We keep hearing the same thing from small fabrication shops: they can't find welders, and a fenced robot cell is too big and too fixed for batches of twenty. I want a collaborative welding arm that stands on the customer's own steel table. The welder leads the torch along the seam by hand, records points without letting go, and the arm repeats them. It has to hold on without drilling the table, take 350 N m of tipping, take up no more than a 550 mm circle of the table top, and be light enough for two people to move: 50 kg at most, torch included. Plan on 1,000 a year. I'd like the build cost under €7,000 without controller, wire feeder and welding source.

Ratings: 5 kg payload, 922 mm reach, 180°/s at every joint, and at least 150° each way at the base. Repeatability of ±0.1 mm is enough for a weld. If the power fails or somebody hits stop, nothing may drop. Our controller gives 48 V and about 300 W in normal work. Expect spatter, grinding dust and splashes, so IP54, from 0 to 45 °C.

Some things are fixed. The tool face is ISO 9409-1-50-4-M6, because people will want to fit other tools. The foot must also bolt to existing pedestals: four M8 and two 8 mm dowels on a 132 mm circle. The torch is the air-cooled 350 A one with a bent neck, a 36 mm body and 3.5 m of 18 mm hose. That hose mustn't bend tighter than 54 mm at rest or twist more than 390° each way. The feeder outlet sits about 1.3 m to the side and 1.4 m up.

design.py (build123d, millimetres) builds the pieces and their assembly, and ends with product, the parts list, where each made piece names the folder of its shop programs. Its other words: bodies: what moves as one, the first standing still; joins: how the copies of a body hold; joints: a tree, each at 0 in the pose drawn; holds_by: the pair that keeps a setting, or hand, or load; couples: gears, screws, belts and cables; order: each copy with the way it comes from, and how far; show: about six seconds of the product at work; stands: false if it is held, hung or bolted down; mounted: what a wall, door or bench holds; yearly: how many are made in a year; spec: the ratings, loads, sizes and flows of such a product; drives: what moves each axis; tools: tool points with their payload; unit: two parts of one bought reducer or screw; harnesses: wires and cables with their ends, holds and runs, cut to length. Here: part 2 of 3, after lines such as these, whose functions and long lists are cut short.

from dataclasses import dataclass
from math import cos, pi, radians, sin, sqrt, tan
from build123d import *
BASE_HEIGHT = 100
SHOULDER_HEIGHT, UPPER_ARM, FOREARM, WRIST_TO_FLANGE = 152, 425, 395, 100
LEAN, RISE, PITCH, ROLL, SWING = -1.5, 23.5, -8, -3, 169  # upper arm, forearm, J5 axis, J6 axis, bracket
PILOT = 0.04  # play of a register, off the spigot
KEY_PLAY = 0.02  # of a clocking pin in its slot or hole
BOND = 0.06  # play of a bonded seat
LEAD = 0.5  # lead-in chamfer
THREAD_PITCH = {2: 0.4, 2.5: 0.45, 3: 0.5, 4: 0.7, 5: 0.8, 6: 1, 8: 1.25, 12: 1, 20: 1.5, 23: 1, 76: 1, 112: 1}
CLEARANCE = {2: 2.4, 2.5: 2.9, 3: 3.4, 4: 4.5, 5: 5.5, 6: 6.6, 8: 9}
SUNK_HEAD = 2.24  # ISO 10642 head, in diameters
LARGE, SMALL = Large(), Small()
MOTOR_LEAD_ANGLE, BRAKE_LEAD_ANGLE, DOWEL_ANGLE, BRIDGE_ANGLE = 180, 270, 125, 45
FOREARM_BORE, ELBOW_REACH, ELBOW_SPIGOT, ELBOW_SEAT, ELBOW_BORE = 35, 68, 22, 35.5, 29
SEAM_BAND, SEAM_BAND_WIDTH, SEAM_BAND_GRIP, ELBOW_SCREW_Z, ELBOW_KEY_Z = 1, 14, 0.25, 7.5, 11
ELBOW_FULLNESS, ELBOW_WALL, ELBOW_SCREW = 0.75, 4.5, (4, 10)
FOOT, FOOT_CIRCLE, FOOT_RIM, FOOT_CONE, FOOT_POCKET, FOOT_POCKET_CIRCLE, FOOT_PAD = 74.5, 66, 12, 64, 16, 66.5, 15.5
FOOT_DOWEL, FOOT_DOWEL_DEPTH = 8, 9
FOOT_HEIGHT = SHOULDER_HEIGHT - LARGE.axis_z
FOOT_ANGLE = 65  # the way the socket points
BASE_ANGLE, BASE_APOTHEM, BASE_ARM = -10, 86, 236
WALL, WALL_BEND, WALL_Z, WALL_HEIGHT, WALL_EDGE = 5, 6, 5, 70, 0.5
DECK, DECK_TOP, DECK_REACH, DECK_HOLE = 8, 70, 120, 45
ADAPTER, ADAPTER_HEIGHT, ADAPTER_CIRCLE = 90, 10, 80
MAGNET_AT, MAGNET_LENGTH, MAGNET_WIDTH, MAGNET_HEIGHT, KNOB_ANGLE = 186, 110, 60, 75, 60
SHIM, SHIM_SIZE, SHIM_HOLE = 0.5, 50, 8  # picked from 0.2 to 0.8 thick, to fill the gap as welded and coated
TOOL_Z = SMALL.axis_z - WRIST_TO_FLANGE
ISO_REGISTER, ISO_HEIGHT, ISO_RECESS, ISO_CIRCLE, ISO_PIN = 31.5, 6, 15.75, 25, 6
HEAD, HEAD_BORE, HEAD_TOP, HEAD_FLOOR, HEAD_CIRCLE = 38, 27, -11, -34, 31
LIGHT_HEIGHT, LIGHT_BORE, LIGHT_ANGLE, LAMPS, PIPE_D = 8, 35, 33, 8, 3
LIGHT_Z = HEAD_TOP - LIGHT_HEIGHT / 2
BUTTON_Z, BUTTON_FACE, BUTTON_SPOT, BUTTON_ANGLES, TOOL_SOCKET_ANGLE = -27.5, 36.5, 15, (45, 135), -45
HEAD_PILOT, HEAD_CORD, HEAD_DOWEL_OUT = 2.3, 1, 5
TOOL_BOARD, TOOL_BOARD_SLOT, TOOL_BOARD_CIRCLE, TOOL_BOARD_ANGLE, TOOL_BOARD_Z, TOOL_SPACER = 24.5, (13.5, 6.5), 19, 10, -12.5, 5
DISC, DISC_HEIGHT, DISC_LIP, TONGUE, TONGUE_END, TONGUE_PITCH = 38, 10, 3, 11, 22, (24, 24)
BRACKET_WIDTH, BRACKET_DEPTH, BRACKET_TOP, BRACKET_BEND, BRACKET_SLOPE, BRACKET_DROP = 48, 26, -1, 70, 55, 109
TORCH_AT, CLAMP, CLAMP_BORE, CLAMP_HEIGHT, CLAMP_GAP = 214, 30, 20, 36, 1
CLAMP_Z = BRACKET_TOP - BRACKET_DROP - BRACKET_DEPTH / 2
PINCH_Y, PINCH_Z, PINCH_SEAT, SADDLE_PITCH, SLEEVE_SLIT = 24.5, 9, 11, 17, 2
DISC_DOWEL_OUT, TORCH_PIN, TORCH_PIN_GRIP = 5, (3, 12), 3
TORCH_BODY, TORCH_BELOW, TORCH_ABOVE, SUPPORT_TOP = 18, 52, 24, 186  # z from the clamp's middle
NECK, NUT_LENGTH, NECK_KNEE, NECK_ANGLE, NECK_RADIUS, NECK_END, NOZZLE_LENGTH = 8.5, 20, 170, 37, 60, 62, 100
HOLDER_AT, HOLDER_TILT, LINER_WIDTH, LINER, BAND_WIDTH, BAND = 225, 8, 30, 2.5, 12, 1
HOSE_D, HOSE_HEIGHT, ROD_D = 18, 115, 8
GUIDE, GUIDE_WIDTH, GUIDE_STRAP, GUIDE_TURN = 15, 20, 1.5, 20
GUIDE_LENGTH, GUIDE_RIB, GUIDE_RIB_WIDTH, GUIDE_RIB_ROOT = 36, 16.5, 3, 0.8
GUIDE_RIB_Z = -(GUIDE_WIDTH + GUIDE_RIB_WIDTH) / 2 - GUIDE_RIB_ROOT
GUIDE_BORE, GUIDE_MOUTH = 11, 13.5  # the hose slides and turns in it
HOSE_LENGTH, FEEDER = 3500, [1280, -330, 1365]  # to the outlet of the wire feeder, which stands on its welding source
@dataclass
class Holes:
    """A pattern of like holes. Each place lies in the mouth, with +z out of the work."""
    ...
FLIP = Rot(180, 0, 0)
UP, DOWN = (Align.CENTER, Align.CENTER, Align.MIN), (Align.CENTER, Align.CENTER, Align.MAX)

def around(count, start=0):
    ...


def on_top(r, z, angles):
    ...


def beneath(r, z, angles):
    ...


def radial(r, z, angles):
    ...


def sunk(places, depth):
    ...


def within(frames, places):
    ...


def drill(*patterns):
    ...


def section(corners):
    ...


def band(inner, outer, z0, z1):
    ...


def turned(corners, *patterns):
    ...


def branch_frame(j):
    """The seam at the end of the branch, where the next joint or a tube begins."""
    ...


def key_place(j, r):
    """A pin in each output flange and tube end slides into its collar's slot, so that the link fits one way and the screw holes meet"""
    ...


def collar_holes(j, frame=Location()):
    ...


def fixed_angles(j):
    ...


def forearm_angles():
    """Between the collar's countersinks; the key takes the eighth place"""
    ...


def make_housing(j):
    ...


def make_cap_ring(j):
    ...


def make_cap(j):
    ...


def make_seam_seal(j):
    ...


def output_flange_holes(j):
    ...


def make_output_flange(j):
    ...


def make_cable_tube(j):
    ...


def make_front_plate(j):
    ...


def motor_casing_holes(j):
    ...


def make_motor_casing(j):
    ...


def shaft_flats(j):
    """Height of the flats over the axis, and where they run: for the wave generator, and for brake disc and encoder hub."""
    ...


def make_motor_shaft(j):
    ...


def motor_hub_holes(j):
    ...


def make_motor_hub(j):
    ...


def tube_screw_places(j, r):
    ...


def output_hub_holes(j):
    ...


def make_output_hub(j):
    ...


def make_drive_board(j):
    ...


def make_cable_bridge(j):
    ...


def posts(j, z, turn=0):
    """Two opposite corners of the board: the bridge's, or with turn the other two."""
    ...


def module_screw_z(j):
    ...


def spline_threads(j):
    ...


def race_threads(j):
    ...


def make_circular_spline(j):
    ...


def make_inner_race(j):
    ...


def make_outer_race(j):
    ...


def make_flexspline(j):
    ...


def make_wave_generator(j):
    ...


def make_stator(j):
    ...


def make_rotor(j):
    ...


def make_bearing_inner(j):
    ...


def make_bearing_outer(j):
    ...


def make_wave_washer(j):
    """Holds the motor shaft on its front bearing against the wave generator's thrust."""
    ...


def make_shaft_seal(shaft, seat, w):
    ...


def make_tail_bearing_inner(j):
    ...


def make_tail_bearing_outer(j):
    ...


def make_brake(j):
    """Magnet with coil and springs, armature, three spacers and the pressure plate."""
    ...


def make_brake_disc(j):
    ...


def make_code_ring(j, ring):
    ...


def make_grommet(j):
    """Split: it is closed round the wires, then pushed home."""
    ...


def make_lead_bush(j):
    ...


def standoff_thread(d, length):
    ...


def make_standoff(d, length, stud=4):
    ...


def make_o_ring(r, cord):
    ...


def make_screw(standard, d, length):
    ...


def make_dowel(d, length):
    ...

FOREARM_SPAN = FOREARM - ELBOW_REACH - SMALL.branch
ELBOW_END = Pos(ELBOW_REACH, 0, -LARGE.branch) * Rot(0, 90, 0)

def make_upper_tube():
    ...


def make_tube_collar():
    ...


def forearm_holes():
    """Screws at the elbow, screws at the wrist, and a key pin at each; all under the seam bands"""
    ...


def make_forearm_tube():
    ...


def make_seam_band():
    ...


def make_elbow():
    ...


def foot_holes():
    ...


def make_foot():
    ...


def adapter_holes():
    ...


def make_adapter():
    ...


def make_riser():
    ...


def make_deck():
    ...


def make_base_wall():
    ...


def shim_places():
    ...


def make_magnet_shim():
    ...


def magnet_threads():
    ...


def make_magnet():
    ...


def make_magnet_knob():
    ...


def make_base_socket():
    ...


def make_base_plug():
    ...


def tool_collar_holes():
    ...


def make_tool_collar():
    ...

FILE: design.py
def tool_flange_profile():
    step, light, register = TOOL_Z + ISO_HEIGHT, HEAD_TOP - LIGHT_HEIGHT, ISO_REGISTER - PILOT / 2
    groove, floor = HEAD_BORE + 1.3 * HEAD_CORD, HEAD_TOP - 0.8 * HEAD_CORD  # the O-ring lies inside the screws and is squeezed by a fifth
    return [(0, step), (ISO_RECESS, step), (ISO_RECESS, TOOL_Z, LEAD), (register, TOOL_Z, LEAD), (register, step), (HEAD, step, LEAD), (HEAD, light), (LIGHT_BORE - 0.2, light),
            (LIGHT_BORE - 0.2, HEAD_TOP, 0.3), (groove, HEAD_TOP), (groove, floor), (HEAD_BORE, floor), (HEAD_BORE, HEAD_FLOOR), (0, HEAD_FLOOR)]


HEAD_SCREW_Z = HEAD_TOP - 20


def tool_flange_holes():
    heads, ports = beneath(HEAD_CIRCLE, TOOL_Z, around(8, 22.5)), radial(HEAD, BUTTON_Z, [*BUTTON_ANGLES, TOOL_SOCKET_ANGLE])
    return {
        "counterbore": Holes(heads, 6, HEAD_SCREW_Z - TOOL_Z, flat=True),
        "screw": Holes(sunk(heads, HEAD_SCREW_Z - TOOL_Z), CLEARANCE[3], HEAD_TOP - HEAD_SCREW_Z),
        "tool": Holes(beneath(ISO_CIRCLE, TOOL_Z, around(4)), 6, 9.4, 7.8, flat=True),
        "pin": Holes(beneath(ISO_CIRCLE, TOOL_Z, [45]), ISO_PIN, 6, reamed=True),
        "dowel": Holes(on_top(HEAD_CIRCLE, HEAD_TOP, [0]), SMALL.dowel_d + PILOT, HEAD_DOWEL_OUT + 1, reamed=True),  # clocks the tool face to J6
        "lamp": Holes(radial(LIGHT_BORE, LIGHT_Z, around(LAMPS, LIGHT_ANGLE)), PIPE_D + 0.2, 9),
        "spot": Holes(ports, BUTTON_SPOT, HEAD - BUTTON_FACE, flat=True),
        "port": Holes(sunk(ports, HEAD - BUTTON_FACE), 12, 11, 11),
    }


def make_tool_flange():
    return turned(tool_flange_profile(), *tool_flange_holes().values())


def light_ring_profile():
    return [(LIGHT_BORE, HEAD_TOP - LIGHT_HEIGHT), (HEAD, HEAD_TOP - LIGHT_HEIGHT), (HEAD + 0.4, HEAD_TOP - 0.4), (LIGHT_BORE + 0.2, HEAD_TOP - 0.4)]


def light_ring_holes():
    return [Holes(radial(HEAD + 0.4, LIGHT_Z, around(LAMPS, LIGHT_ANGLE)), PIPE_D, 4)]


def make_light_ring():
    return turned(light_ring_profile(), *light_ring_holes())


def make_light_pipe():
    return turned([(0, -13), ((PIPE_D - BOND) / 2, -13, 0.3), ((PIPE_D - BOND) / 2, 0), (3.5, 0), (3.5, 0.4), (2, 1), (0, 1.2)])


def make_button():
    return turned([(0, -11), (6, -11), (6, 0), (7, 0), (7, 1.5, LEAD), (4.5, 1.5), (4.5, 0.7), (4, 0.7), (4, 1.6, 0.3), (0, 1.6)])


def make_tool_socket():
    return turned([(0, -11), (6, -11), (6, 0), (7.25, 0), (7.25, 4), (6, 4), (6, 10), (7.5, 10), (7.5, 24, 1.5), (0, 24)])


def tool_board_outline():
    with BuildSketch() as outline:
        Circle(TOOL_BOARD)
        RectangleRounded(*TOOL_BOARD_SLOT, 1, rotation=-45, mode=Mode.SUBTRACT)  # the bus plug passes
        with PolarLocations(TOOL_BOARD_CIRCLE, 4, -TOOL_BOARD_ANGLE):
            Circle(1.35, mode=Mode.SUBTRACT)
    return outline.sketch


def make_tool_board():
    with BuildPart() as board:
        extrude(tool_board_outline(), SMALL.board_thickness)
    return board.part


# ======== Bracket, clamp and torch


def bracket_disc_profile():
    return [(0, -DISC_HEIGHT), (DISC, -DISC_HEIGHT, 1), (DISC, DISC_LIP, LEAD), (ISO_REGISTER + PILOT, DISC_LIP, LEAD), (ISO_REGISTER + PILOT, 0), (0, 0)]


def tongue_places(z):
    return [Pos(x * TONGUE_PITCH[0] / 2, y * TONGUE_PITCH[1] / 2, z) * FLIP for x in (1, -1) for y in (1, -1)]


def bracket_disc_holes():
    h = DISC_HEIGHT
    return [Holes(beneath(ISO_CIRCLE, -h, around(4)), CLEARANCE[6], h, sink=SUNK_HEAD * 6 + 0.4), Holes(tongue_places(-h), 6, h, h), Holes(beneath(0, -h, [0]) + beneath(ISO_CIRCLE, -h, [45]), ISO_PIN, h, reamed=True)]


def make_bracket_disc():
    return turned(bracket_disc_profile(), *bracket_disc_holes())


def bracket_outline():
    run, inset = BRACKET_DROP / tan(radians(BRACKET_SLOPE)), BRACKET_DEPTH * tan(radians(BRACKET_SLOPE / 2))
    low, under, end = BRACKET_TOP - BRACKET_DROP, -DISC_HEIGHT - TONGUE, TORCH_AT - CLAMP_BORE
    heel = BRACKET_BEND + run - inset
    throat = heel - (under - low + BRACKET_DEPTH) / tan(radians(BRACKET_SLOPE))
    with BuildSketch(Plane.XZ) as outline:
        with BuildLine():
            Polyline((-TONGUE_END, BRACKET_TOP), (-TONGUE_END, under), (throat, under), (heel, low - BRACKET_DEPTH), (end, low - BRACKET_DEPTH), (end, low), (BRACKET_BEND + run, low),
                     (BRACKET_BEND, BRACKET_TOP), close=True)
        make_face()
        fillet([v for v in outline.vertices() if any(abs(v.X - x) < 0.01 for x in (throat, BRACKET_BEND + run))], 10.5)
    return outline.sketch


def saddle_places(x, z=0):
    return [Pos(x, 0, z + k * SADDLE_PITCH / 2) * Rot(0, 90, 0) for k in (1, -1)]


def bracket_holes():
    return [Holes([p * FLIP for p in tongue_places(-DISC_HEIGHT)], CLEARANCE[6], TONGUE),
            Holes([p * FLIP for p in bracket_disc_holes()[2].places], ISO_PIN + KEY_PLAY, DISC_DOWEL_OUT + 1, reamed=True), Holes(saddle_places(TORCH_AT - CLAMP + 0.2, CLAMP_Z), 5, 15, 12.5)]


def make_bracket():
    with BuildPart() as bracket:
        extrude(bracket_outline(), BRACKET_WIDTH / 2, both=True)
        with Locations((0, 0, -DISC_HEIGHT)):
            Cylinder(DISC + 0.5, DISC_HEIGHT, align=UP, mode=Mode.SUBTRACT)
        with Locations((TORCH_AT, 0, CLAMP_Z)):
            Cylinder(CLAMP, CLAMP_HEIGHT, mode=Mode.SUBTRACT)
        drill(*bracket_holes())
    return bracket.part


def clamp_profile():
    h = CLAMP_HEIGHT / 2
    return [(CLAMP_BORE, -h, LEAD), (CLAMP, -h, 1), (CLAMP, h, 1), (CLAMP_BORE, h, LEAD)]


def pinch_places(x):
    return [Pos(x, y * PINCH_Y, z * PINCH_Z) * Rot(0, 90, 0) for y in (1, -1) for z in (1, -1)]


def torch_pin_places(r):
    """A ceramic pin in the saddle keys sleeve and torch, and keeps the torch insulated"""
    return radial(r, 0, [180])


def saddle_holes():
    mouths = saddle_places(1 - CLAMP_BORE)
    return [Holes(pinch_places(-CLAMP_GAP / 2), 4, 11.2, 9.8), Holes(mouths, CLEARANCE[5], CLAMP - CLAMP_BORE + 1, sink=SUNK_HEAD * 5 + 2.4),
            Holes([p * FLIP for p in torch_pin_places(CLAMP_BORE)], TORCH_PIN[0] + KEY_PLAY, CLAMP - CLAMP_BORE, reamed=True)]


def clamp_cap_holes():
    return [Holes(pinch_places(CLAMP - 7), 8, CLAMP - 7 - PINCH_SEAT, flat=True), Holes(pinch_places(PINCH_SEAT), CLEARANCE[4], PINCH_SEAT)]


def clamp_half(side, patterns):
    with BuildPart() as half:
        revolve(section(clamp_profile()), Axis.Z)
        split(bisect_by=Plane((side * CLAMP_GAP / 2, 0, 0), z_dir=(side, 0, 0)))
        drill(*patterns)
    return half.part


def make_clamp_saddle():
    return clamp_half(-1, saddle_holes())


def make_clamp_cap():
    return clamp_half(1, clamp_cap_holes())


def sleeve_profile():
    h = CLAMP_HEIGHT / 2
    return [(TORCH_BODY, -h), (CLAMP_BORE, -h, LEAD), (CLAMP_BORE, h), (CLAMP_BORE + 1.5, h), (CLAMP_BORE + 1.5, TORCH_ABOVE, LEAD), (TORCH_BODY, TORCH_ABOVE, LEAD)]


def sleeve_holes():
    return [Holes(torch_pin_places(CLAMP_BORE), TORCH_PIN[0] + 0.2, CLAMP_BORE - TORCH_BODY + 1)]


def make_sleeve():
    with BuildPart() as sleeve:
        revolve(section(sleeve_profile()), Axis.Z)
        with Locations((0, CLAMP_BORE, 0)):
            Box(SLEEVE_SLIT, 10, 3 * CLAMP_HEIGHT, mode=Mode.SUBTRACT)  # slit, so that it closes on the torch
        drill(*sleeve_holes())
    return sleeve.part


NOZZLE_FRAME = Pos(0, 0, -NECK_KNEE) * Rot(0, 180 - NECK_ANGLE, 0) * Pos(0, 0, NECK_END)  # +z toward the arc
GAS_BORE, WIRE_LINER = 4, 2.2


def make_torch_body():
    r, z = TORCH_BODY - PILOT / 2, -TORCH_BELOW
    return turned([(GAS_BORE, z), (r, z, 4), (r, TORCH_ABOVE), (19, TORCH_ABOVE), (18.5, 50), (GAS_BORE, 50)],
                  Holes(torch_pin_places(TORCH_BODY), TORCH_PIN[0] + KEY_PLAY, TORCH_PIN_GRIP + 0.5))


def make_hose_support():
    with BuildPart() as support:
        revolve(section([(GAS_BORE, 50), (18, 50), (14.5, SUPPORT_TOP, 2), (GAS_BORE, SUPPORT_TOP)]), Axis.Z)
        with Locations(*radial(17, 55, around(2))):  # the heads of its two screws
            add(turned([(0, 0), (3, 0), (3, 2.8, 1), (1.2, 2.8), (1.2, 1.5), (0, 1.5)]))
    return support.part


def make_neck_nut():
    return turned([(NECK, -TORCH_BELOW - NUT_LENGTH), (10.5, -TORCH_BELOW - NUT_LENGTH, 1), (10.5, -TORCH_BELOW), (NECK, -TORCH_BELOW)])


def bent_tube(outer, inner, beyond=0):
    with BuildPart() as tube:
        with BuildLine():
            FilletPolyline((0, 0, -TORCH_BELOW), (0, 0, -NECK_KNEE), (NOZZLE_FRAME * Pos(0, 0, beyond)).position, radius=NECK_RADIUS)
        with BuildSketch(Plane.XY.offset(-TORCH_BELOW)):
            Circle(outer)
            Circle(inner, mode=Mode.SUBTRACT)
        sweep()
    return tube.part


def make_neck():
    return bent_tube(NECK, GAS_BORE)


def make_wire_liner():
    return bent_tube(WIRE_LINER, 0.8, 64)


def make_diffuser():
    return turned([(GAS_BORE, 0), (10, 0, 1), (10, 12), (6.5, 12), (6.5, 30), (5.5, 32), (5.5, 72), (3, 72), (3, 62), (GAS_BORE, 60)], Holes(radial(6, 50, around(4)), 2, 3))


def make_contact_tip():
    return turned([(0.6, 64), (3, 64), (3, 72), (4, 72), (4, 90), (2.5, NOZZLE_LENGTH - 1), (0.6, NOZZLE_LENGTH - 1)])


def make_nozzle_insulator():
    """Keeps the nozzle off the live diffuser, so that it strikes no arc where it touches the work"""
    return turned([(6.5, 12), (10, 12), (10, 15), (8, 15), (8, 36, LEAD), (6.5, 36)])


def make_nozzle():
    return turned([(8, 15), (10, 15), (10, 75), (8, NOZZLE_LENGTH), (6.8, NOZZLE_LENGTH), (8, 75)])


# ======== Hose holder: z along the forearm, y toward the hose

BAND_RADIUS = SMALL.radius + LINER
ROD_FOOT, ROD_TOP, ROD_THREAD = BAND_RADIUS + 2, HOSE_HEIGHT - GUIDE - GUIDE_STRAP - 1, 8


def make_band_liner():
    return turned(band(SMALL.radius, BAND_RADIUS, -LINER_WIDTH / 2, LINER_WIDTH / 2))


def pipe_clamp(r, wall, width, floor):
    """A strap with two lugs and their bolt at +x, and a tapped boss at +y."""
    with BuildPart() as clamp:
        revolve(section(band(r, r + wall, -width / 2, width / 2)), Axis.Z)
        with Locations((r + wall + 4.5, 5), (r + wall + 4.5, -5)):
            Box(11, 3, width)
        with Locations(Pos(r + wall + 5.5, 0, 0) * Rot(90, 0, 0)):
            Cylinder(2.5, 30)
        with BuildSketch(Plane.XZ.offset(6.5), Plane.XZ.offset(-10.5)):
            with Locations((r + wall + 5.5, 0)):
                RegularPolygon(4, 6, major_radius=False)
        extrude(amount=4)
        boss = radial(floor + ROD_THREAD, 0, [90])
        with Locations(*boss):
            Cylinder(ROD_D / 2 + 1.8, floor + ROD_THREAD - r - 0.2, align=DOWN)
        drill(Holes(boss, ROD_D, ROD_THREAD + 1, ROD_THREAD + 1))
    return clamp.part


def make_arm_clamp():
    return pipe_clamp(BAND_RADIUS, BAND, BAND_WIDTH, ROD_FOOT)


def make_hose_clamp():
    return pipe_clamp(GUIDE, GUIDE_STRAP, GUIDE_WIDTH, HOSE_HEIGHT - ROD_TOP)


def make_hose_guide():
    """One of two half shells that the clip draws shut on each other round the hose. Their bore widens to a bell mouth at each end, and doesn't grip."""
    end, clip, rib, draft = GUIDE_LENGTH / 2, GUIDE_RIB_Z + GUIDE_RIB_WIDTH / 2, GUIDE_RIB_Z - GUIDE_RIB_WIDTH / 2, 0.1
    with BuildPart() as guide:
        with BuildSketch(Plane.XZ) as outline:
            with BuildLine():
                back = Polyline((GUIDE_MOUTH, -end), (GUIDE, draft - end), (GUIDE, rib), (GUIDE_RIB, rib + draft), (GUIDE_RIB, clip - draft), (GUIDE, clip),
                                (GUIDE, end - draft), (GUIDE_MOUTH, end))
                ThreePointArc(back @ 1, (GUIDE_BORE, 0), back @ 0)
            make_face()
            fillet([v for v in outline.vertices() if abs(v.X - GUIDE) < draft and abs(v.Y - GUIDE_RIB_Z) < GUIDE_RIB_WIDTH], GUIDE_RIB_ROOT)
        revolve(axis=Axis.Z, revolution_arc=180)
    return guide.part


def holder_rod_profile():
    return [(0, 0), (ROD_D / 2, 0, LEAD), (ROD_D / 2, ROD_TOP - ROD_FOOT, LEAD), (0, ROD_TOP - ROD_FOOT)]


def make_holder_rod():
    return turned(holder_rod_profile())


# ======== Where the pieces stand

BASE = Rot(0, 0, BASE_ANGLE)
FOOT_FRAME = Pos(0, 0, BASE_HEIGHT) * Rot(0, 0, FOOT_ANGLE)
J1 = Pos(0, 0, BASE_HEIGHT + FOOT_HEIGHT) * Rot(0, 0, 90)
J2 = J1 * branch_frame(LARGE) * Rot(0, 0, 180 + LEAN)
J3 = J2 * Pos(UPPER_ARM, 0, 0) * Rot(0, 0, 180)
ELBOW = J3 * Rot(0, 0, 90 + RISE - LEAN)
J4 = ELBOW * Pos(FOREARM, 0, SMALL.axis_z - LARGE.branch) * Rot(0, 180, 0)
J5 = J4 * Rot(0, 0, 180 + RISE - PITCH) * branch_frame(SMALL).inverse()
J6 = J5 * Rot(0, 0, 90 + ROLL) * branch_frame(SMALL).inverse()
HEAD_FRAME = J6 * Rot(0, 0, SWING)
TOOL = HEAD_FRAME * Pos(0, 0, TOOL_Z)
TORCH = TOOL * Pos(TORCH_AT, 0, CLAMP_Z)
UPPER_ENDS = [J2 * branch_frame(LARGE), J3 * branch_frame(LARGE)]
FOREARM_FRAME = ELBOW * ELBOW_END
HOLDER = FOREARM_FRAME * Pos(0, 0, HOLDER_AT - ELBOW_REACH) * Rot(0, 0, -HOLDER_TILT)
HOSE_CLAMP = HOLDER * Pos(0, HOSE_HEIGHT, 0) * Rot(0, -GUIDE_TURN, 0) * FLIP
SOCKET = FOOT_FRAME * foot_holes()["socket"].places[0]
PLUG = SOCKET * Rot(0, 0, -24)
TOOL_BOARD_FRAME = HEAD_FRAME * Pos(0, 0, TOOL_BOARD_Z) * FLIP
MAGNETS = within([BASE], on_top(MAGNET_AT, 0, around(3)))
HOUSINGS = {LARGE: [J1, J2, J3], SMALL: [J4, J5, J6]}
OUTPUTS = {LARGE: [FOOT_FRAME * Pos(0, 0, FOOT_HEIGHT), J1 * branch_frame(LARGE), ELBOW], SMALL: [J5 * branch_frame(SMALL), J6 * branch_frame(SMALL), HEAD_FRAME]}


def copies(piece, frames, places=(Location(),)):
    return [place * piece for place in within(frames, places)]


def housed(j, piece, z=0):
    return copies(piece, HOUSINGS[j], [Pos(0, 0, z)])


if __name__ == "__main__":
    assembly = Compound(children=[
        BASE * Pos(0, 0, DECK_TOP - DECK) * make_deck(),  # Base deck-1
        *copies(make_base_wall(), [BASE], on_top(0, WALL_Z, around(3, 60))),  # Base wall
        BASE * Pos(0, 0, DECK_TOP) * make_riser(),  # Base riser-1
        *copies(make_magnet(), MAGNETS),  # Switch magnet
        *copies(make_magnet_knob(), MAGNETS, [Pos(0, 0, MAGNET_HEIGHT) * Rot(0, 0, KNOB_ANGLE)]),  # Magnet knob
        *copies(make_magnet_shim(), MAGNETS, shim_places()),  # Magnet shim
        *copies(make_screw("ISO10642", 6, 16), MAGNETS, sunk(magnet_threads().places, -WALL - SHIM)),  # Magnet screw
        FOOT_FRAME * Pos(0, 0, -ADAPTER_HEIGHT) * make_adapter(),  # Adapter plate-1
        *copies(make_screw("ISO10642", 6, 20), [FOOT_FRAME], sunk(adapter_holes()[0].places, ADAPTER_HEIGHT + 0.2)),  # Adapter screw
        *copies(make_dowel(FOOT_DOWEL, 16), [FOOT_FRAME], sunk(adapter_holes()[2].places, ADAPTER_HEIGHT + 9.5)),  # Foot dowel
        FOOT_FRAME * make_foot(),  # Foot-1
        *copies(make_screw("ISO4762", 8, 25), [FOOT_FRAME], on_top(FOOT_CIRCLE, FOOT_PAD, around(4, 45))),  # Foot bolt
        SOCKET * make_base_socket(),  # Base socket-1
        PLUG * make_base_plug(),  # Base plug-1
        *housed(LARGE, make_housing(LARGE)),  # Large housing
        *housed(LARGE, make_cap_ring(LARGE), LARGE.top),  # Large cap ring
        *housed(LARGE, make_cap(LARGE), LARGE.top),  # Large cap
        *housed(LARGE, make_o_ring(LARGE.cap_groove_root + LARGE.cap_cord / 2, LARGE.cap_cord), LARGE.top - LARGE.cap_groove[0] / 2),  # Large cap O-ring
        *copies(make_screw("ISO4762", *LARGE.fixed_screw), HOUSINGS[LARGE], on_top(LARGE.fixed_circle, LARGE.screw_z, fixed_angles(LARGE))),  # Large housing screw
        *copies(make_seam_seal(LARGE), OUTPUTS[LARGE]),  # Large seam seal
        *copies(make_screw("ISO10642", *LARGE.collar_screw), OUTPUTS[LARGE], sunk(collar_holes(LARGE).places, LARGE.collar_recess)),  # Large collar screw
        *copies(make_output_flange(LARGE), OUTPUTS[LARGE]),  # Large output flange
        *copies(make_dowel(*LARGE.key), OUTPUTS[LARGE], [key_place(LARGE, LARGE.collar - LEAD) * FLIP]),  # Large key pin
        *copies(make_shaft_seal(LARGE.nose, LARGE.nose_seat, LARGE.seal_width), OUTPUTS[LARGE], [Pos(0, 0, LARGE.gear_z) * FLIP]),  # Large nose seal
        *copies(make_o_ring(LARGE.output_seal, LARGE.cord), OUTPUTS[LARGE], [Pos(0, 0, LARGE.gear_z - LARGE.cord_groove[1] / 2)]),  # Large output O-ring
        *copies(make_screw("ISO4762", *LARGE.output_screw), OUTPUTS[LARGE], output_flange_holes(LARGE)[0].places),  # Large output screw
        *copies(make_cable_tube(LARGE), OUTPUTS[LARGE]),  # Large cable tube
        *copies(make_grommet(LARGE), OUTPUTS[LARGE], [Pos(0, 0, LARGE.mouth_z)]),  # Large grommet
        *copies(make_circular_spline(LARGE), OUTPUTS[LARGE]),  # Large circular spline
        *copies(make_inner_race(LARGE), OUTPUTS[LARGE]),  # Large crossed roller bearing inner ring
        *housed(LARGE, make_outer_race(LARGE)),  # Large crossed roller bearing outer ring
        *housed(LARGE, make_flexspline(LARGE)),  # Large flexspline
        *housed(LARGE, make_wave_generator(LARGE)),  # Large wave generator
        *housed(LARGE, make_o_ring(LARGE.gear_seal, LARGE.cord), LARGE.plate_z - LARGE.cord_groove[1] / 2),  # Large gear O-ring
        *copies(make_screw("ISO4762", *LARGE.module_screw), HOUSINGS[LARGE], beneath(LARGE.fixed_circle, module_screw_z(LARGE), around(4))),  # Large module screw
        *housed(LARGE, make_front_plate(LARGE)),  # Large front plate
        *housed(LARGE, make_shaft_seal(LARGE.shaft, LARGE.seal_seat, LARGE.seal_width), LARGE.seal_z),  # Large shaft seal
        *housed(LARGE, make_motor_casing(LARGE)),  # Large motor casing
        *copies(make_dowel(LARGE.dowel_d, LARGE.dowel_length), HOUSINGS[LARGE], on_top(LARGE.fixed_circle, LARGE.plate_z + 0.5, [DOWEL_ANGLE])),  # Large casing dowel
        *copies(make_lead_bush(LARGE), HOUSINGS[LARGE], motor_casing_holes(LARGE)["lead"].places),  # Large lead bush
        *housed(LARGE, make_stator(LARGE)),  # Large motor stator
        *housed(LARGE, make_rotor(LARGE)),  # Large motor rotor
        *housed(LARGE, make_motor_shaft(LARGE)),  # Large motor shaft
        *copies(make_bearing_inner(LARGE), HOUSINGS[LARGE], [Pos(0, 0, LARGE.front_z), Pos(0, 0, LARGE.rear_bearing_z)]),  # Large shaft bearing inner ring
        *copies(make_bearing_outer(LARGE), HOUSINGS[LARGE], [Pos(0, 0, LARGE.front_z), Pos(0, 0, LARGE.rear_bearing_z)]),  # Large shaft bearing outer ring
        *housed(LARGE, make_wave_washer(LARGE), LARGE.washer_z),  # Large wave washer
        *copies(make_tail_bearing_inner(LARGE), OUTPUTS[LARGE], [Pos(0, 0, LARGE.shaft_end)]),  # Large tail bearing inner ring
        *housed(LARGE, make_tail_bearing_outer(LARGE), LARGE.shaft_end),  # Large tail bearing outer ring
        *housed(LARGE, make_brake(LARGE)),  # Large brake
        *housed(LARGE, make_brake_disc(LARGE)),  # Large brake disc
        *copies(make_screw("ISO4762", *LARGE.brake_screw), HOUSINGS[LARGE], sunk(motor_casing_holes(LARGE)["brake"].places, -LARGE.brake_height)),  # Large brake screw
        *housed(LARGE, make_motor_hub(LARGE)),  # Large shaft hub
        *housed(LARGE, make_code_ring(LARGE, LARGE.motor_ring)),  # Large motor encoder ring
        *copies(make_screw("ISO4026", *LARGE.set_screw), HOUSINGS[LARGE], radial(shaft_flats(LARGE)[0] + LARGE.set_screw[1], LARGE.hub_screw_z, [0])),  # Large shaft hub set screw
        *copies(make_output_hub(LARGE), OUTPUTS[LARGE]),  # Large tube hub
        *copies(make_code_ring(LARGE, LARGE.output_ring), OUTPUTS[LARGE]),  # Large output encoder ring
        *copies(make_screw("ISO4026", *LARGE.set_screw), OUTPUTS[LARGE], tube_screw_places(LARGE, LARGE.tube - LARGE.tube_flat + LARGE.set_screw[1])),  # Large tube hub set screw
        *copies(make_standoff(LARGE.board_screw[0], LARGE.standoff), HOUSINGS[LARGE], motor_casing_holes(LARGE)["standoff"].places),  # Large standoff
        *housed(LARGE, make_drive_board(LARGE), LARGE.board_z),  # Large drive board
        *copies(make_screw("ISO4762", *LARGE.board_screw), HOUSINGS[LARGE], posts(LARGE, LARGE.board_top, 90)),  # Large board screw
        *copies(make_standoff(LARGE.board_screw[0], LARGE.spacer, LARGE.board_screw[1]), HOUSINGS[LARGE], posts(LARGE, LARGE.board_top)),  # Large bridge spacer
        *copies(make_cable_bridge(LARGE), HOUSINGS[LARGE], on_top(0, LARGE.bridge_z, [BRIDGE_ANGLE])),  # Large cable bridge
        *copies(make_screw("ISO4762", *LARGE.board_screw), HOUSINGS[LARGE], posts(LARGE, LARGE.bridge_z + LARGE.bridge)),  # Large bridge screw
        *copies(make_grommet(LARGE), HOUSINGS[LARGE], [Pos(0, 0, LARGE.bridge_z + LARGE.bridge) * FLIP]),  # Large bridge grommet
        *housed(SMALL, make_housing(SMALL)),  # Small housing
        *housed(SMALL, make_cap_ring(SMALL), SMALL.top),  # Small cap ring
        *housed(SMALL, make_cap(SMALL), SMALL.top),  # Small cap
        *housed(SMALL, make_o_ring(SMALL.cap_groove_root + SMALL.cap_cord / 2, SMALL.cap_cord), SMALL.top - SMALL.cap_groove[0] / 2),  # Small cap O-ring
        *copies(make_screw("ISO4762", *SMALL.fixed_screw), HOUSINGS[SMALL], on_top(SMALL.fixed_circle, SMALL.screw_z, fixed_angles(SMALL))),  # Small housing screw
        *copies(make_seam_seal(SMALL), OUTPUTS[SMALL]),  # Small seam seal
        *copies(make_screw("ISO10642", *SMALL.collar_screw), OUTPUTS[SMALL], sunk(collar_holes(SMALL).places, SMALL.collar_recess)),  # Small collar screw
        *copies(make_output_flange(SMALL), OUTPUTS[SMALL]),  # Small output flange
        *copies(make_dowel(*SMALL.key), OUTPUTS[SMALL], [key_place(SMALL, SMALL.collar - LEAD) * FLIP]),  # Small key pin
        *copies(make_shaft_seal(SMALL.nose, SMALL.nose_seat, SMALL.seal_width), OUTPUTS[SMALL], [Pos(0, 0, SMALL.gear_z) * FLIP]),  # Small nose seal
        *copies(make_o_ring(SMALL.output_seal, SMALL.cord), OUTPUTS[SMALL], [Pos(0, 0, SMALL.gear_z - SMALL.cord_groove[1] / 2)]),  # Small output O-ring
        *copies(make_screw("ISO4762", *SMALL.output_screw), OUTPUTS[SMALL], output_flange_holes(SMALL)[0].places),  # Small output screw
        *copies(make_cable_tube(SMALL), OUTPUTS[SMALL]),  # Small cable tube
        *copies(make_grommet(SMALL), OUTPUTS[SMALL], [Pos(0, 0, SMALL.mouth_z)]),  # Small grommet
        *copies(make_circular_spline(SMALL), OUTPUTS[SMALL]),  # Small circular spline
        *copies(make_inner_race(SMALL), OUTPUTS[SMALL]),  # Small crossed roller bearing inner ring
        *housed(SMALL, make_outer_race(SMALL)),  # Small crossed roller bearing outer ring
        *housed(SMALL, make_flexspline(SMALL)),  # Small flexspline
        *housed(SMALL, make_wave_generator(SMALL)),  # Small wave generator
        *housed(SMALL, make_o_ring(SMALL.gear_seal, SMALL.cord), SMALL.plate_z - SMALL.cord_groove[1] / 2),  # Small gear O-ring
        *copies(make_screw("ISO4762", *SMALL.module_screw), HOUSINGS[SMALL], beneath(SMALL.fixed_circle, module_screw_z(SMALL), around(4))),  # Small module screw
        *housed(SMALL, make_front_plate(SMALL)),  # Small front plate
        *housed(SMALL, make_shaft_seal(SMALL.shaft, SMALL.seal_seat, SMALL.seal_width), SMALL.seal_z),  # Small shaft seal
        *housed(SMALL, make_motor_casing(SMALL)),  # Small motor casing
        *copies(make_dowel(SMALL.dowel_d, SMALL.dowel_length), HOUSINGS[SMALL], on_top(SMALL.fixed_circle, SMALL.plate_z + 0.5, [DOWEL_ANGLE])),  # Small casing dowel
        *copies(make_lead_bush(SMALL), HOUSINGS[SMALL], motor_casing_holes(SMALL)["lead"].places),  # Small lead bush
        *housed(SMALL, make_stator(SMALL)),  # Small motor stator
        *housed(SMALL, make_rotor(SMALL)),  # Small motor rotor
        *housed(SMALL, make_motor_shaft(SMALL)),  # Small motor shaft
        *copies(make_bearing_inner(SMALL), HOUSINGS[SMALL], [Pos(0, 0, SMALL.front_z), Pos(0, 0, SMALL.rear_bearing_z)]),  # Small shaft bearing inner ring
        *copies(make_bearing_outer(SMALL), HOUSINGS[SMALL], [Pos(0, 0, SMALL.front_z), Pos(0, 0, SMALL.rear_bearing_z)]),  # Small shaft bearing outer ring
        *housed(SMALL, make_wave_washer(SMALL), SMALL.washer_z),  # Small wave washer
        *copies(make_tail_bearing_inner(SMALL), OUTPUTS[SMALL], [Pos(0, 0, SMALL.shaft_end)]),  # Small tail bearing inner ring
        *housed(SMALL, make_tail_bearing_outer(SMALL), SMALL.shaft_end),  # Small tail bearing outer ring
        *housed(SMALL, make_brake(SMALL)),  # Small brake
        *housed(SMALL, make_brake_disc(SMALL)),  # Small brake disc
        *copies(make_screw("ISO4762", *SMALL.brake_screw), HOUSINGS[SMALL], sunk(motor_casing_holes(SMALL)["brake"].places, -SMALL.brake_height)),  # Small brake screw
        *housed(SMALL, make_motor_hub(SMALL)),  # Small shaft hub
        *housed(SMALL, make_code_ring(SMALL, SMALL.motor_ring)),  # Small motor encoder ring
        *copies(make_screw("ISO4026", *SMALL.set_screw), HOUSINGS[SMALL], radial(shaft_flats(SMALL)[0] + SMALL.set_screw[1], SMALL.hub_screw_z, [0])),  # Small shaft hub set screw
        *copies(make_output_hub(SMALL), OUTPUTS[SMALL]),  # Small tube hub
        *copies(make_code_ring(SMALL, SMALL.output_ring), OUTPUTS[SMALL]),  # Small output encoder ring
        *copies(make_screw("ISO4026", *SMALL.set_screw), OUTPUTS[SMALL], tube_screw_places(SMALL, SMALL.tube - SMALL.tube_flat + SMALL.set_screw[1])),  # Small tube hub set screw
        *copies(make_standoff(SMALL.board_screw[0], SMALL.standoff), HOUSINGS[SMALL], motor_casing_holes(SMALL)["standoff"].places),  # Small standoff
        *housed(SMALL, make_drive_board(SMALL), SMALL.board_z),  # Small drive board
        *copies(make_screw("ISO4762", *SMALL.board_screw), HOUSINGS[SMALL], posts(SMALL, SMALL.board_top, 90)),  # Small board screw
        *copies(make_standoff(SMALL.board_screw[0], SMALL.spacer, SMALL.board_screw[1]), HOUSINGS[SMALL], posts(SMALL, SMALL.board_top)),  # Small bridge spacer
        *copies(make_cable_bridge(SMALL), HOUSINGS[SMALL], on_top(0, SMALL.bridge_z, [BRIDGE_ANGLE])),  # Small cable bridge
        *copies(make_screw("ISO4762", *SMALL.board_screw), HOUSINGS[SMALL], posts(SMALL, SMALL.bridge_z + SMALL.bridge)),  # Small bridge screw
        *copies(make_grommet(SMALL), HOUSINGS[SMALL], [Pos(0, 0, SMALL.bridge_z + SMALL.bridge) * FLIP]),  # Small bridge grommet
        UPPER_ENDS[0] * make_upper_tube(),  # Upper arm tube-1
        *copies(make_screw("ISO10642", *LARGE.collar_screw), UPPER_ENDS, sunk(collar_holes(LARGE).places, LARGE.collar_recess)),  # Upper tube screw
        *copies(make_dowel(*LARGE.key), UPPER_ENDS, [key_place(LARGE, LARGE.collar - LEAD) * FLIP]),  # Upper tube key pin
        *copies(make_tube_collar(), UPPER_ENDS),  # Collar band
        ELBOW * make_elbow(),  # Elbow bend-1
        FOREARM_FRAME * make_forearm_tube(),  # Forearm tube-1
        *copies(make_screw("ISO10642", *ELBOW_SCREW), [FOREARM_FRAME], forearm_holes()[0].places),  # Elbow screw
        *copies(make_screw("ISO10642", *SMALL.collar_screw), [FOREARM_FRAME], forearm_holes()[1].places),  # Forearm screw
        *copies(make_dowel(*SMALL.key), [FOREARM_FRAME], sunk(forearm_holes()[2].places, SMALL.key[1])),  # Forearm key pin
        *copies(make_seam_band(), [FOREARM_FRAME], [Pos(0, 0, 0), Pos(0, 0, FOREARM_SPAN - SEAM_BAND_WIDTH)]),  # Seam band
        HEAD_FRAME * make_tool_collar(),  # Head collar-1
        HEAD_FRAME * Pos(HEAD_CIRCLE, 0, HEAD_TOP - HEAD_DOWEL_OUT) * make_dowel(SMALL.dowel_d, SMALL.dowel_length),  # Head dowel-1
        TOOL_BOARD_FRAME * make_tool_board(),  # Tool board-1
        *copies(make_screw("ISO4762", 2.5, 5), [HEAD_FRAME], sunk(tool_collar_holes()[1].places, -TOOL_SPACER - SMALL.board_thickness)),  # Tool board screw
        *copies(make_standoff(2.5, TOOL_SPACER), [HEAD_FRAME], tool_collar_holes()[1].places),  # Tool board spacer
        HEAD_FRAME * make_light_ring(),  # Light ring-1
        *copies(make_light_pipe(), [HEAD_FRAME], light_ring_holes()[0].places),  # Light pipe
        HEAD_FRAME * Pos(0, 0, HEAD_TOP - 0.4 * HEAD_CORD) * make_o_ring(HEAD_BORE + HEAD_CORD / 2, HEAD_CORD),  # Head O-ring-1
        HEAD_FRAME * make_tool_flange(),  # Tool flange-1
        *copies(make_screw("ISO4762", 3, 25), [HEAD_FRAME], tool_flange_holes()["screw"].places),  # Head screw
        *copies(make_button(), [HEAD_FRAME], radial(BUTTON_FACE, BUTTON_Z, BUTTON_ANGLES)),  # Teach button
        HEAD_FRAME * radial(BUTTON_FACE, BUTTON_Z, [TOOL_SOCKET_ANGLE])[0] * make_tool_socket(),  # Tool socket-1
        TOOL * make_bracket_disc(),  # Bracket disc-1
        *copies(make_screw("ISO10642", 6, 16), [TOOL], sunk(bracket_disc_holes()[0].places, 0.2)),  # Disc screw
        TOOL * on_top(ISO_CIRCLE, -DISC_HEIGHT - DISC_DOWEL_OUT, [45])[0] * make_dowel(ISO_PIN, DISC_HEIGHT + 2 * DISC_DOWEL_OUT),  # Clocking dowel-1

        TOOL * Pos(0, 0, -DISC_HEIGHT - DISC_DOWEL_OUT) * make_dowel(ISO_PIN, 14),  # Disc dowel-1
        TOOL * make_bracket(),  # Torch bracket-1
        *copies(make_screw("ISO4762", 6, 20), [TOOL], tongue_places(-DISC_HEIGHT - TONGUE)),  # Bracket screw
        TORCH * make_clamp_saddle(),  # Clamp saddle-1
        *copies(make_screw("ISO10642", 5, 20), [TORCH], saddle_places(-CLAMP_BORE - 0.2)),  # Saddle screw
        TORCH * torch_pin_places(TORCH_BODY - TORCH_PIN_GRIP)[0] * make_dowel(*TORCH_PIN),  # Torch key pin-1
        TORCH * make_clamp_cap(),  # Clamp cap-1
        *copies(make_screw("ISO4762", 4, 20), [TORCH], pinch_places(PINCH_SEAT)),  # Pinch screw
        TORCH * make_sleeve(),  # Insulating sleeve-1
        TORCH * make_torch_body(),  # Torch body-1
        TORCH * make_hose_support(),  # Torch hose support-1
        TORCH * make_neck_nut(),  # Torch neck nut-1
        TORCH * make_neck(),  # Torch neck-1
        TORCH * make_wire_liner(),  # Torch wire liner-1
        TORCH * NOZZLE_FRAME * make_diffuser(),  # Gas diffuser-1
        TORCH * NOZZLE_FRAME * make_contact_tip(),  # Contact tip-1
        TORCH * NOZZLE_FRAME * make_nozzle_insulator(),  # Nozzle insulator-1
        TORCH * NOZZLE_FRAME * make_nozzle(),  # Gas nozzle-1
        HOLDER * make_band_liner(),  # Holder band-1
        HOLDER * make_arm_clamp(),  # Holder clamp-1
        HOLDER * Pos(0, ROD_FOOT, 0) * Rot(-90, 0, 0) * make_holder_rod(),  # Holder rod-1
        HOSE_CLAMP * make_hose_clamp(),  # Hose clamp-1
        *copies(make_hose_guide(), [HOSE_CLAMP], on_top(0, 0, around(2))),  # Hose guide
    ])


# ======== Pieces

# The castings go out to a heat treater before they are machined: T6, 8 h at 540 C, quenched in hot water and aged 4 h at 155 C
ALLOY, CASTING, STEEL = "aluminium 6061-T6", "aluminium A356", "mild steel S235"
WHITE, BLACK = "#e4e5e0 paint", "#17181a paint"
TORCH_UNIT = f"MIG robot torch 350 A, air-cooled, with swan neck and {HOSE_LENGTH / 1000} m hose"
TORCH_PIECES = {
    "Torch body": ("brass", "black plastic", 300), "Torch hose support": ("PA6", "black plastic", 120), "Torch neck nut": ("PA6-GF30", "#b4431f plastic", 4),
    "Torch neck": ("copper", "black plastic", 190), "Torch wire liner": ("steel", "steel", 15), "Gas diffuser": ("brass", "brass", 55), "Contact tip": ("copper", "copper", 10),
    "Nozzle insulator": ("ceramic", "#b9a77c paint", 5), "Gas nozzle": ("copper", "#6b625a paint", 55),
}
MAGNET_UNIT = "switchable permanent magnet 500 kg with detent knob"


def made(name, material, finish, **more):
    return {name: {"folder": name.lower().replace(" ", "_"), "material": material, "finish": finish, **more}}


def bought(what, material, finish, grams, **more):
    """material: the unit's main one."""
    return {"bought": what, "material": material, "finish": finish, "grams": grams, **more}


def screw(standard, d, length, finish="blackened steel"):
    """Every screw goes in with medium thread lock."""
    return {"bought": f"{standard} M{d}x{length}", "finish": finish}


def point(frame, x=0, y=0, z=0):
    return list((frame * Pos(x, y, z)).position)


def way(frame, x=0, y=0, z=1):
    return list((Vector(point(frame, x, y, z)) - frame.position).normalized())


def tapped(h, male=False):
    return [{"male": male, "d": h.d, "pitch": THREAD_PITCH[h.d], "from": point(p), "to": point(p, z=-h.thread)} for p in h.places]


def stud(d, length):
    return tapped(Holes([Location()], d, length, length), male=True)


def cap_thread(j, rim, depth, male):
    length = depth - j.cap_groove[0]
    return tapped(Holes([Pos(0, 0, rim - j.cap_groove[0])], 2 * j.cap_thread, length, length), male)


def code_ring(ring, grams):
    return bought(f"magnetic encoder ring {2 * ring.outer:g} mm, absolute, {ring.pairs} and {ring.pairs - 1} pole pairs, poles {ring.pole:g} mm", "ferrite", "black plastic", grams)


def dowel(d, length):
    return {"bought": f"ISO2338 {d}x{length}"}


def joint_pieces(j):
    n, pick = j.name, lambda large, small: large if j is LARGE else small
    gear = f"strain wave reducer size {j.gear_size}, 100:1, hat type, with crossed roller bearing"
    motor = f"frameless servo motor {2 * j.stator} x {j.stack}, 48 V, {j.motor_torque} N m, 3500 rpm"
    brake = f"spring-applied brake 48 V, {j.brake_torque} N m"
    tail = f"sealed thin-section ball bearing {j.tail_bearing}, {2 * j.tube:g}x{2 * j.tail_seat:g}x{j.tail_width}"
    washer = pick("wave spring washer of two nested turns, four waves, 2.6 x 0.4 strip,", "wave spring washer")
    split_grommet = bought(f"split cable grommet for a {2 * j.bore:g} mm bore", "rubber NBR", "black rubber", 1)
    d, length = j.board_screw
    return {
        **made(f"{n} housing", CASTING, WHITE, threads=cap_thread(j, j.top, j.cap_thread_depth, male=False)),
        **made(f"{n} cap ring", ALLOY, "#e8401c paint", threads=cap_thread(j, 0, j.ring_spigot, male=True)),
        **made(f"{n} cap", "ABS", "#e4e5e0 plastic"),
        **made(f"{n} seam seal", "rubber NBR", "black rubber"),
        **made(f"{n} output flange", "steel C45", "blackened steel"),
        **made(f"{n} cable tube", "stainless steel 304", "stainless steel"),
        **made(f"{n} front plate", ALLOY, "aluminium"),
        **made(f"{n} motor casing", ALLOY, "aluminium"),
        **made(f"{n} motor shaft", "steel C45", "blackened steel"),
        **made(f"{n} shaft hub", ALLOY, "aluminium"),
        **made(f"{n} tube hub", ALLOY, "aluminium"),
        **made(f"{n} drive board", "FR4", "green"),
        **made(f"{n} cable bridge", "aluminium 5052-H32", "aluminium"),
        f"{n} circular spline": bought(gear, "steel", "steel", pick(230, 50), threads=tapped(spline_threads(j))),
        f"{n} crossed roller bearing inner ring": bought(gear, "steel", "steel", pick(350, 100)),
        f"{n} crossed roller bearing outer ring": bought(gear, "steel", "steel", pick(520, 160), threads=tapped(race_threads(j))),
        f"{n} flexspline": bought(gear, "steel", "steel", pick(120, 50)),
        f"{n} wave generator": bought(gear, "steel", "steel", pick(150, 30)),
        f"{n} motor stator": bought(motor, "steel", "copper", pick(420, 115)),
        f"{n} motor rotor": bought(motor, "steel", "steel", pick(215, 33)),
        f"{n} brake": bought(brake, "steel", "zinc steel", pick(300, 80)),
        f"{n} brake disc": bought(brake, "steel", "#5a4636 paint", pick(25, 7)),
        f"{n} motor encoder ring": code_ring(j.motor_ring, pick(5, 3)),
        f"{n} output encoder ring": code_ring(j.output_ring, pick(3, 2)),
        f"{n} shaft bearing inner ring": {"bought": f"BEARING {j.bearing}"},
        f"{n} shaft bearing outer ring": {"bought": f"BEARING {j.bearing}"},
        f"{n} wave washer": bought(f"{washer} for a {2 * j.bearing_seat:g} mm bore, free height {j.washer_free}, {j.preload} N at {j.washer}", "spring steel", "steel", pick(1.7, 0.4)),
        f"{n} shaft seal": bought(f"rotary shaft seal {2 * j.shaft:g}x{2 * j.seal_seat:g}x{j.seal_width} NBR", "rubber NBR", "black rubber", 2),
        f"{n} nose seal": bought(f"rotary shaft seal {2 * j.nose:g}x{2 * j.nose_seat:g}x{j.seal_width} NBR", "rubber NBR", "black rubber", 2),
        f"{n} tail bearing inner ring": bought(tail, "steel", "steel", pick(1.5, 0.7)),
        f"{n} tail bearing outer ring": bought(tail, "steel", "steel", pick(2.5, 1.2)),
        f"{n} grommet": split_grommet,
        f"{n} bridge grommet": split_grommet,
        f"{n} lead bush": bought(f"nylon cable bush for a {j.lead_d:g} mm hole", "PA6", "black plastic", 0.1),
        f"{n} standoff": bought(f"hexagon spacer M{d} x {j.standoff}, male-female", "brass", "brass", 3, threads=stud(d, 4) + tapped(standoff_thread(d, j.standoff))),
        f"{n} bridge spacer": bought(f"hexagon spacer M{d} x {j.spacer}, male-female", "brass", "brass", pick(1.7, 0.6), threads=stud(d, length) + tapped(standoff_thread(d, j.spacer))),
        f"{n} gear O-ring": {"bought": f"ORING {2 * j.gear_seal - j.cord:g}x{j.cord}"},
        f"{n} output O-ring": {"bought": f"ORING {2 * j.output_seal - j.cord:g}x{j.cord}"},
        f"{n} cap O-ring": {"bought": f"ORING {2 * j.cap_groove_root:g}x{j.cap_cord}"},
        f"{n} casing dowel": dowel(j.dowel_d, j.dowel_length),
        f"{n} key pin": dowel(*j.key),
        f"{n} housing screw": screw("ISO4762", *j.fixed_screw),
        f"{n} collar screw": screw("ISO10642", *j.collar_screw),
        f"{n} output screw": screw("ISO4762", *j.output_screw),
        f"{n} module screw": screw("ISO4762", *j.module_screw),
        f"{n} brake screw": screw("ISO4762", *j.brake_screw),
        f"{n} board screw": screw("ISO4762", *j.board_screw),
        f"{n} bridge screw": screw("ISO4762", *j.board_screw),
        f"{n} shaft hub set screw": screw("ISO4026", *j.set_screw),
        f"{n} tube hub set screw": screw("ISO4026", *j.set_screw),
    }


def clamp_boss(floor):
    return tapped(Holes(radial(floor + ROD_THREAD, 0, [90]), ROD_D, ROD_THREAD + 1, ROD_THREAD + 1))


COUPLING = Holes([Pos(0, 0, 22)], 23, 9, 9)  # M23 x 1
PIECES = {
    **made("Base deck", STEEL, BLACK), **made("Base wall", STEEL, BLACK), **made("Base riser", STEEL, BLACK), **made("Adapter plate", STEEL, "#55595c paint"),
    "Switch magnet": bought(MAGNET_UNIT, "steel", "#e0263c paint", 2900, threads=tapped(magnet_threads())),
    "Magnet knob": bought(MAGNET_UNIT, "aluminium", BLACK, 80),
    **made("Magnet shim", "stainless steel 304", "stainless steel"), "Magnet screw": screw("ISO10642", 6, 16), "Adapter screw": screw("ISO10642", 6, 20, "zinc steel"),
    **made("Foot", CASTING, WHITE), "Foot dowel": {"bought": "ISO2338 8x16"}, "Foot bolt": screw("ISO4762", 8, 25, "zinc steel"),
    "Base socket": bought("M23 panel socket 6-pin, 28 A, earth pin bonded to its shell, M20 thread with seal", "brass", "nickel", 45, threads=stud(20, 11) + tapped(COUPLING, male=True)),
    "Base plug": bought("M23 angled cable plug 6-pin, 28 A", "zinc", "nickel", 120, threads=tapped(COUPLING)),
    **joint_pieces(LARGE), **joint_pieces(SMALL),
    **made("Upper arm tube", ALLOY, WHITE), **made("Collar band", "rubber EPDM", "#7d828c rubber"), "Upper tube screw": screw("ISO10642", *LARGE.collar_screw),
    **made("Elbow bend", CASTING, WHITE), **made("Forearm tube", ALLOY, WHITE), "Upper tube key pin": dowel(*LARGE.key), "Forearm key pin": dowel(*SMALL.key),
    **made("Seam band", "silicone", "#e4e5e0 rubber"), "Elbow screw": screw("ISO10642", *ELBOW_SCREW), "Forearm screw": screw("ISO10642", *SMALL.collar_screw),
    **made("Head collar", ALLOY, "aluminium"), **made("Tool flange", ALLOY, "aluminium"), **made("Tool board", "FR4", "green"), **made("Light ring", "PC", "#8d9a94 plastic"),
    "Light pipe": bought("light pipe 3 x 13 with lens", "PC", "#2cf09a plastic", 0.2),
    "Teach button": bought("push button 12 mm, 24 V, IP65, with solder lugs", "stainless steel", "#3a3c3e paint", 6, threads=stud(12, 11)),
    "Tool socket": bought("M12 panel socket 8-pin, 2 A, with seal, leads and dust cap", "brass", "#3a3c3e paint", 18, threads=stud(12, 11)),
    "Tool board spacer": bought(f"hexagon spacer M2.5 x {TOOL_SPACER}, male-female", "brass", "brass", 0.6, threads=stud(2.5, 4) + tapped(standoff_thread(2.5, TOOL_SPACER))),
    "Tool board screw": screw("ISO4762", 2.5, 5), "Head screw": screw("ISO4762", 3, 25), "Head O-ring": {"bought": f"ORING {2 * HEAD_BORE}x{HEAD_CORD}"},
    **made("Bracket disc", ALLOY, BLACK), **made("Torch bracket", ALLOY, BLACK), **made("Clamp saddle", ALLOY, "aluminium"), **made("Clamp cap", ALLOY, "aluminium"),
    **made("Insulating sleeve", "phenolic laminate", "#5c2e24 plastic"), "Disc dowel": dowel(ISO_PIN, 14), "Clocking dowel": dowel(ISO_PIN, DISC_HEIGHT + 2 * DISC_DOWEL_OUT),
    "Head dowel": dowel(SMALL.dowel_d, SMALL.dowel_length), "Torch key pin": bought("zirconia locating pin {} x {}".format(*TORCH_PIN), "ceramic", "white plastic", 0.5),
    "Disc screw": screw("ISO10642", 6, 16), "Bracket screw": screw("ISO4762", 6, 20, "zinc steel"), "Saddle screw": screw("ISO10642", 5, 20), "Pinch screw": screw("ISO4762", 4, 20, "zinc steel"),
    **{name: bought(TORCH_UNIT, *data) for name, data in TORCH_PIECES.items()},
    "Holder band": bought("rubber liner band 30 x 2.5 for an 80 mm pipe clamp", "rubber EPDM", "#3f63b5 rubber", 22),
    "Holder clamp": bought("stainless pipe clip 85 with bolt and M8 boss", "stainless steel", "stainless steel", 45, threads=clamp_boss(ROD_FOOT)),
    "Hose clamp": bought(f"stainless pipe clip {2 * GUIDE} with bolt and M8 boss", "stainless steel", "stainless steel", 40, threads=clamp_boss(HOSE_HEIGHT - ROD_TOP)),
    **made("Hose guide", "PA6", "black plastic"),
    **made("Holder rod", "alloy steel 42CrMo4", "zinc steel"),  # from tempered bar; thread lock keeps both clips as they are set
}

# ======== Axes, bodies and order of assembly


@dataclass
class Axle:
    """One axis. It turns about its housing's z; sense is -1 where the output leads outward. drawn: its angle from mid-travel."""

    number: int
    on: str
    moves: str
    sense: int
    travel: float
    drawn: float

    def __post_init__(a):
        a.name, a.size, a.index = f"J{a.number}", LARGE if a.number < 4 else SMALL, (a.number - 1) % 3
        a.frame, a.output = HOUSINGS[a.size][a.index], OUTPUTS[a.size][a.index]
        a.housing_body, a.output_body = (a.moves, a.on)[::a.sense]
        a.rotor = f"{a.name} rotor"

    def all(a, *kinds):
        """This joint's copies of these kinds."""
        j = a.size
        counts = {"housing screw": j.fixed_count, "collar screw": len(j.collar_angles), "output screw": j.output_count, "module screw": 4, "brake screw": 3,
                  "standoff": 4, "board screw": 2, "bridge spacer": 2, "bridge screw": 2, "shaft bearing inner ring": 2, "shaft bearing outer ring": 2}
        return [f"{j.name} {kind}-{a.index * counts.get(kind, 1) + k + 1}" for kind in kinds for k in range(counts.get(kind, 1))]

    def one(a, kind):
        return a.all(kind)[0]


AXES = A1, A2, A3, A4, A5, A6 = (
    Axle(1, "base", "shoulder", 1, 175, 0), Axle(2, "shoulder", "upper arm", 1, 175, LEAN), Axle(3, "upper arm", "forearm", -1, 160, RISE - LEAN - 90),
    Axle(4, "forearm", "wrist 1", -1, 175, RISE - PITCH), Axle(5, "wrist 1", "wrist 2", -1, 175, ROLL - 90), Axle(6, "wrist 2", "tool", -1, 175, 0))


def named(piece, count):
    return [f"{piece}-{k + 1}" for k in range(count)]


TORCH_COPIES = [f"{name}-1" for name in TORCH_PIECES]
UPPER_SCREWS, FOREARM_SCREWS = named("Upper tube screw", 2 * len(LARGE.collar_angles)), named("Forearm screw", len(forearm_angles()))
BODIES = {
    "base": ["Base deck-1"], "shoulder": [],
    "upper arm": ["Upper arm tube-1", *UPPER_SCREWS, *named("Upper tube key pin", 2), *named("Collar band", 2)],
    "forearm": ["Elbow bend-1", "Forearm tube-1", *named("Forearm key pin", 2), *named("Elbow screw", 8), *FOREARM_SCREWS, *named("Seam band", 2),
                "Holder band-1", "Holder clamp-1", "Holder rod-1", "Hose clamp-1", *named("Hose guide", 2)],
    "wrist 1": [], "wrist 2": [],
    "tool": ["Head collar-1", "Tool board-1", "Light ring-1", "Head O-ring-1", "Tool flange-1", "Tool socket-1", *named("Tool board screw", 4), *named("Light pipe", LAMPS), *named("Head screw", 8),
             *named("Tool board spacer", 4), *named("Teach button", 2), "Bracket disc-1", *named("Disc screw", 4), "Disc dowel-1", "Torch bracket-1", *named("Bracket screw", 4), "Clamp saddle-1",
             *named("Saddle screw", 2), "Clamp cap-1", *named("Pinch screw", 4), "Insulating sleeve-1", "Head dowel-1", "Clocking dowel-1", "Torch key pin-1", *TORCH_COPIES],
    **{f"knob {k}": [f"Magnet knob-{k}"] for k in (1, 2, 3)},
}
for a in AXES:
    BODIES[a.housing_body] += a.all("housing", "cap ring", "cap", "cap O-ring", "housing screw", "crossed roller bearing outer ring", "flexspline", "gear O-ring", "module screw",
                                    "front plate", "shaft seal", "motor casing", "casing dowel", "lead bush", "motor stator", "shaft bearing outer ring", "wave washer", "brake", "brake screw",
                                    "standoff", "drive board", "board screw", "bridge spacer", "cable bridge", "bridge screw", "bridge grommet")
    BODIES[a.output_body] += a.all("seam seal", "collar screw", "output flange", "output screw", "cable tube", "grommet", "circular spline", "crossed roller bearing inner ring",
                                   "tube hub", "output encoder ring", "tube hub set screw", "key pin", "nose seal", "output O-ring", "tail bearing inner ring")
    BODIES[a.rotor] = a.all("motor shaft", "motor rotor", "wave generator", "shaft bearing inner ring", "tail bearing outer ring", "brake disc", "shaft hub", "motor encoder ring", "shaft hub set screw")

# Dowels are m6 in H7, with retaining compound. The wave generator is driven by its flat, and pressed against its shoulder with the same compound.
MODULE_JOINS = [("motor stator", "motor casing", "glue"), ("motor rotor", "motor shaft", "glue"), ("wave generator", "motor shaft", "press"), ("tail bearing outer ring", "shaft hub", "glue"),
                ("nose seal", "output flange", "press"), ("key pin", "output flange", "press"), ("bridge grommet", "cable bridge", "press"),
                ("shaft seal", "front plate", "press"), ("casing dowel", "motor casing", "press"), ("cable tube", "output flange", "glue"), ("grommet", "cable tube", "press"),
                ("motor encoder ring", "shaft hub", "glue"), ("output encoder ring", "tube hub", "glue"), ("cap", "cap ring", "glue"), ("lead bush", "motor casing", "press")]
JOINS = [
    *[[wall, "Base deck-1", "weld"] for wall in named("Base wall", 3)], ["Base riser-1", "Base deck-1", "weld"],  # MAG: fillets at the walls, a bevel weld round the riser
    *[[pin, "Adapter plate-1", "press"] for pin in named("Foot dowel", 2)], *[[pin, "Bracket disc-1", "press"] for pin in ("Disc dowel-1", "Clocking dowel-1")],
    *[[pin, "Upper arm tube-1", "press"] for pin in named("Upper tube key pin", 2)], *[[pin, "Forearm tube-1", "press"] for pin in named("Forearm key pin", 2)],
    ["Head dowel-1", "Head collar-1", "press"], ["Torch key pin-1", "Clamp saddle-1", "glue"],
    *[[a.one(first), a.one(second), how] for a in AXES for first, second, how in MODULE_JOINS],
    *[[ring, a.one("motor shaft"), "press"] for a in AXES for ring in a.all("shaft bearing inner ring")],
    *[[pipe, "Light ring-1", "glue"] for pipe in named("Light pipe", LAMPS)], ["Light ring-1", "Tool flange-1", "glue"],  # clear silicone, which also seals them
    ["Insulating sleeve-1", "Clamp cap-1", "clamp"], ["Torch body-1", "Insulating sleeve-1", "clamp"],
    ["Holder clamp-1", "Holder band-1", "clamp"], ["Holder band-1", "Forearm tube-1", "clamp"], *[["Hose clamp-1", half, "clamp"] for half in named("Hose guide", 2)],
]


def put(names, frame=Location(), side=1, travel=60):
    return {"put": [names] if isinstance(names, str) else names, "from": way(frame, z=side), "travel": travel}


def put_each(names, frame, places, travel=30):
    return [put(name, frame * place, 1, travel) for name, place in zip(names, places)]


def group(name, first, *steps):
    return {"group": name, "steps": [{"put": [first]}, *steps]}


def module_steps(a):
    """Reducer, motor, brake and encoders, built on the bench. The bus is threaded while both ends of the tube are open, and its grommet goes in last."""
    j, f, n = a.size, a.frame, a.name
    back, front = (lambda *kinds, side=side: put(a.all(*kinds), f, side, j.length) for side in (1, -1))
    bearings = [list(pair) for pair in zip(a.all("shaft bearing inner ring"), a.all("shaft bearing outer ring"))]
    return [
        group(f"{n} shaft", a.one("motor shaft"), back("motor rotor"), put(bearings[0], f, -1), put(bearings[1], f)),
        group(f"{n} casing", a.one("motor casing"), front("casing dowel"), *put_each(a.all("lead bush"), f, motor_casing_holes(j)["lead"].places),
              front("motor stator"), front("wave washer")),
        group(f"{n} output", a.one("output flange"), put(a.one("key pin"), a.output * key_place(j, 0)), back("cable tube"), back("nose seal"), back("output O-ring")),
        group(f"{n} module", a.one("front plate"), back("shaft seal"), put(f"@{n} shaft", f, 1, j.length), put(f"@{n} casing", f, 1, j.length), front("gear O-ring"),
              front("flexspline", "wave generator", "circular spline", "crossed roller bearing inner ring", "crossed roller bearing outer ring"), front("module screw"),
              put(f"@{n} output", f, -1, j.length), front("output screw"), back("brake", "brake disc"), back("brake screw"),
              back("shaft hub"), *put_each(a.all("shaft hub set screw"), f, motor_hub_holes(j)[0].places), back("tail bearing inner ring", "tail bearing outer ring"), back("motor encoder ring"),
              back("tube hub"), back("output encoder ring"), *put_each(a.all("tube hub set screw"), a.output, output_hub_holes(j)[0].places), back("standoff"), front("grommet")),
    ]


def collar_steps(a):
    """The module goes into the collar that its output drives."""
    return [put(a.one("seam seal"), a.frame), put(f"@{a.name} module", a.frame), *put_each(a.all("collar screw"), a.output, collar_holes(a.size).places)]


def housing_steps(a):
    """With the skirt over the collar's screws, the housing is screwed on from the cap's end."""
    return [put(a.all(kind), a.frame, 1, a.size.length) for kind in ("housing screw", "drive board", "board screw", "bridge spacer", "cable bridge", "bridge screw", "bridge grommet")]


def cap_steps(a):
    return [group(f"{a.name} cap", a.one("cap ring"), put(a.one("cap"), a.frame), put(a.one("cap O-ring"), a.frame, -1)), put(f"@{a.name} cap", a.frame, 1, 30)]


def outward_steps(a, *link):
    return [group(f"{a.name} link", *link, *collar_steps(a)), put(f"@{a.name} link", a.frame, -1, a.size.length), *housing_steps(a)]


OUTWARD = TORCH * Rot(0, 90, 0)
ORDER = [
    *[step for a in AXES for step in module_steps(a)],
    {"put": ["Base deck-1"]}, put("Base riser-1"), *put_each(named("Base wall", 3), BASE, radial(0, 0, around(3, 60))),
    *[put([f"Switch magnet-{k}", f"Magnet knob-{k}"], travel=90) for k in (1, 2, 3)], put(named("Magnet shim", 6), travel=90),
    *put_each(named("Magnet screw", 12), Location(), within(MAGNETS, magnet_threads().places)),
    put("Adapter plate-1"), put(named("Adapter screw", 6)), put(named("Foot dowel", 2)),
    group("foot", "Foot-1", put("Base socket-1", SOCKET), *collar_steps(A1)), put("@foot"), put(named("Foot bolt", 4), travel=110),  # its bus is plugged through the open underside first
    put(A1.one("housing"), J1, 1, LARGE.length), *housing_steps(A1), *collar_steps(A2), put(A2.one("housing"), J2, 1, LARGE.length), *housing_steps(A2),
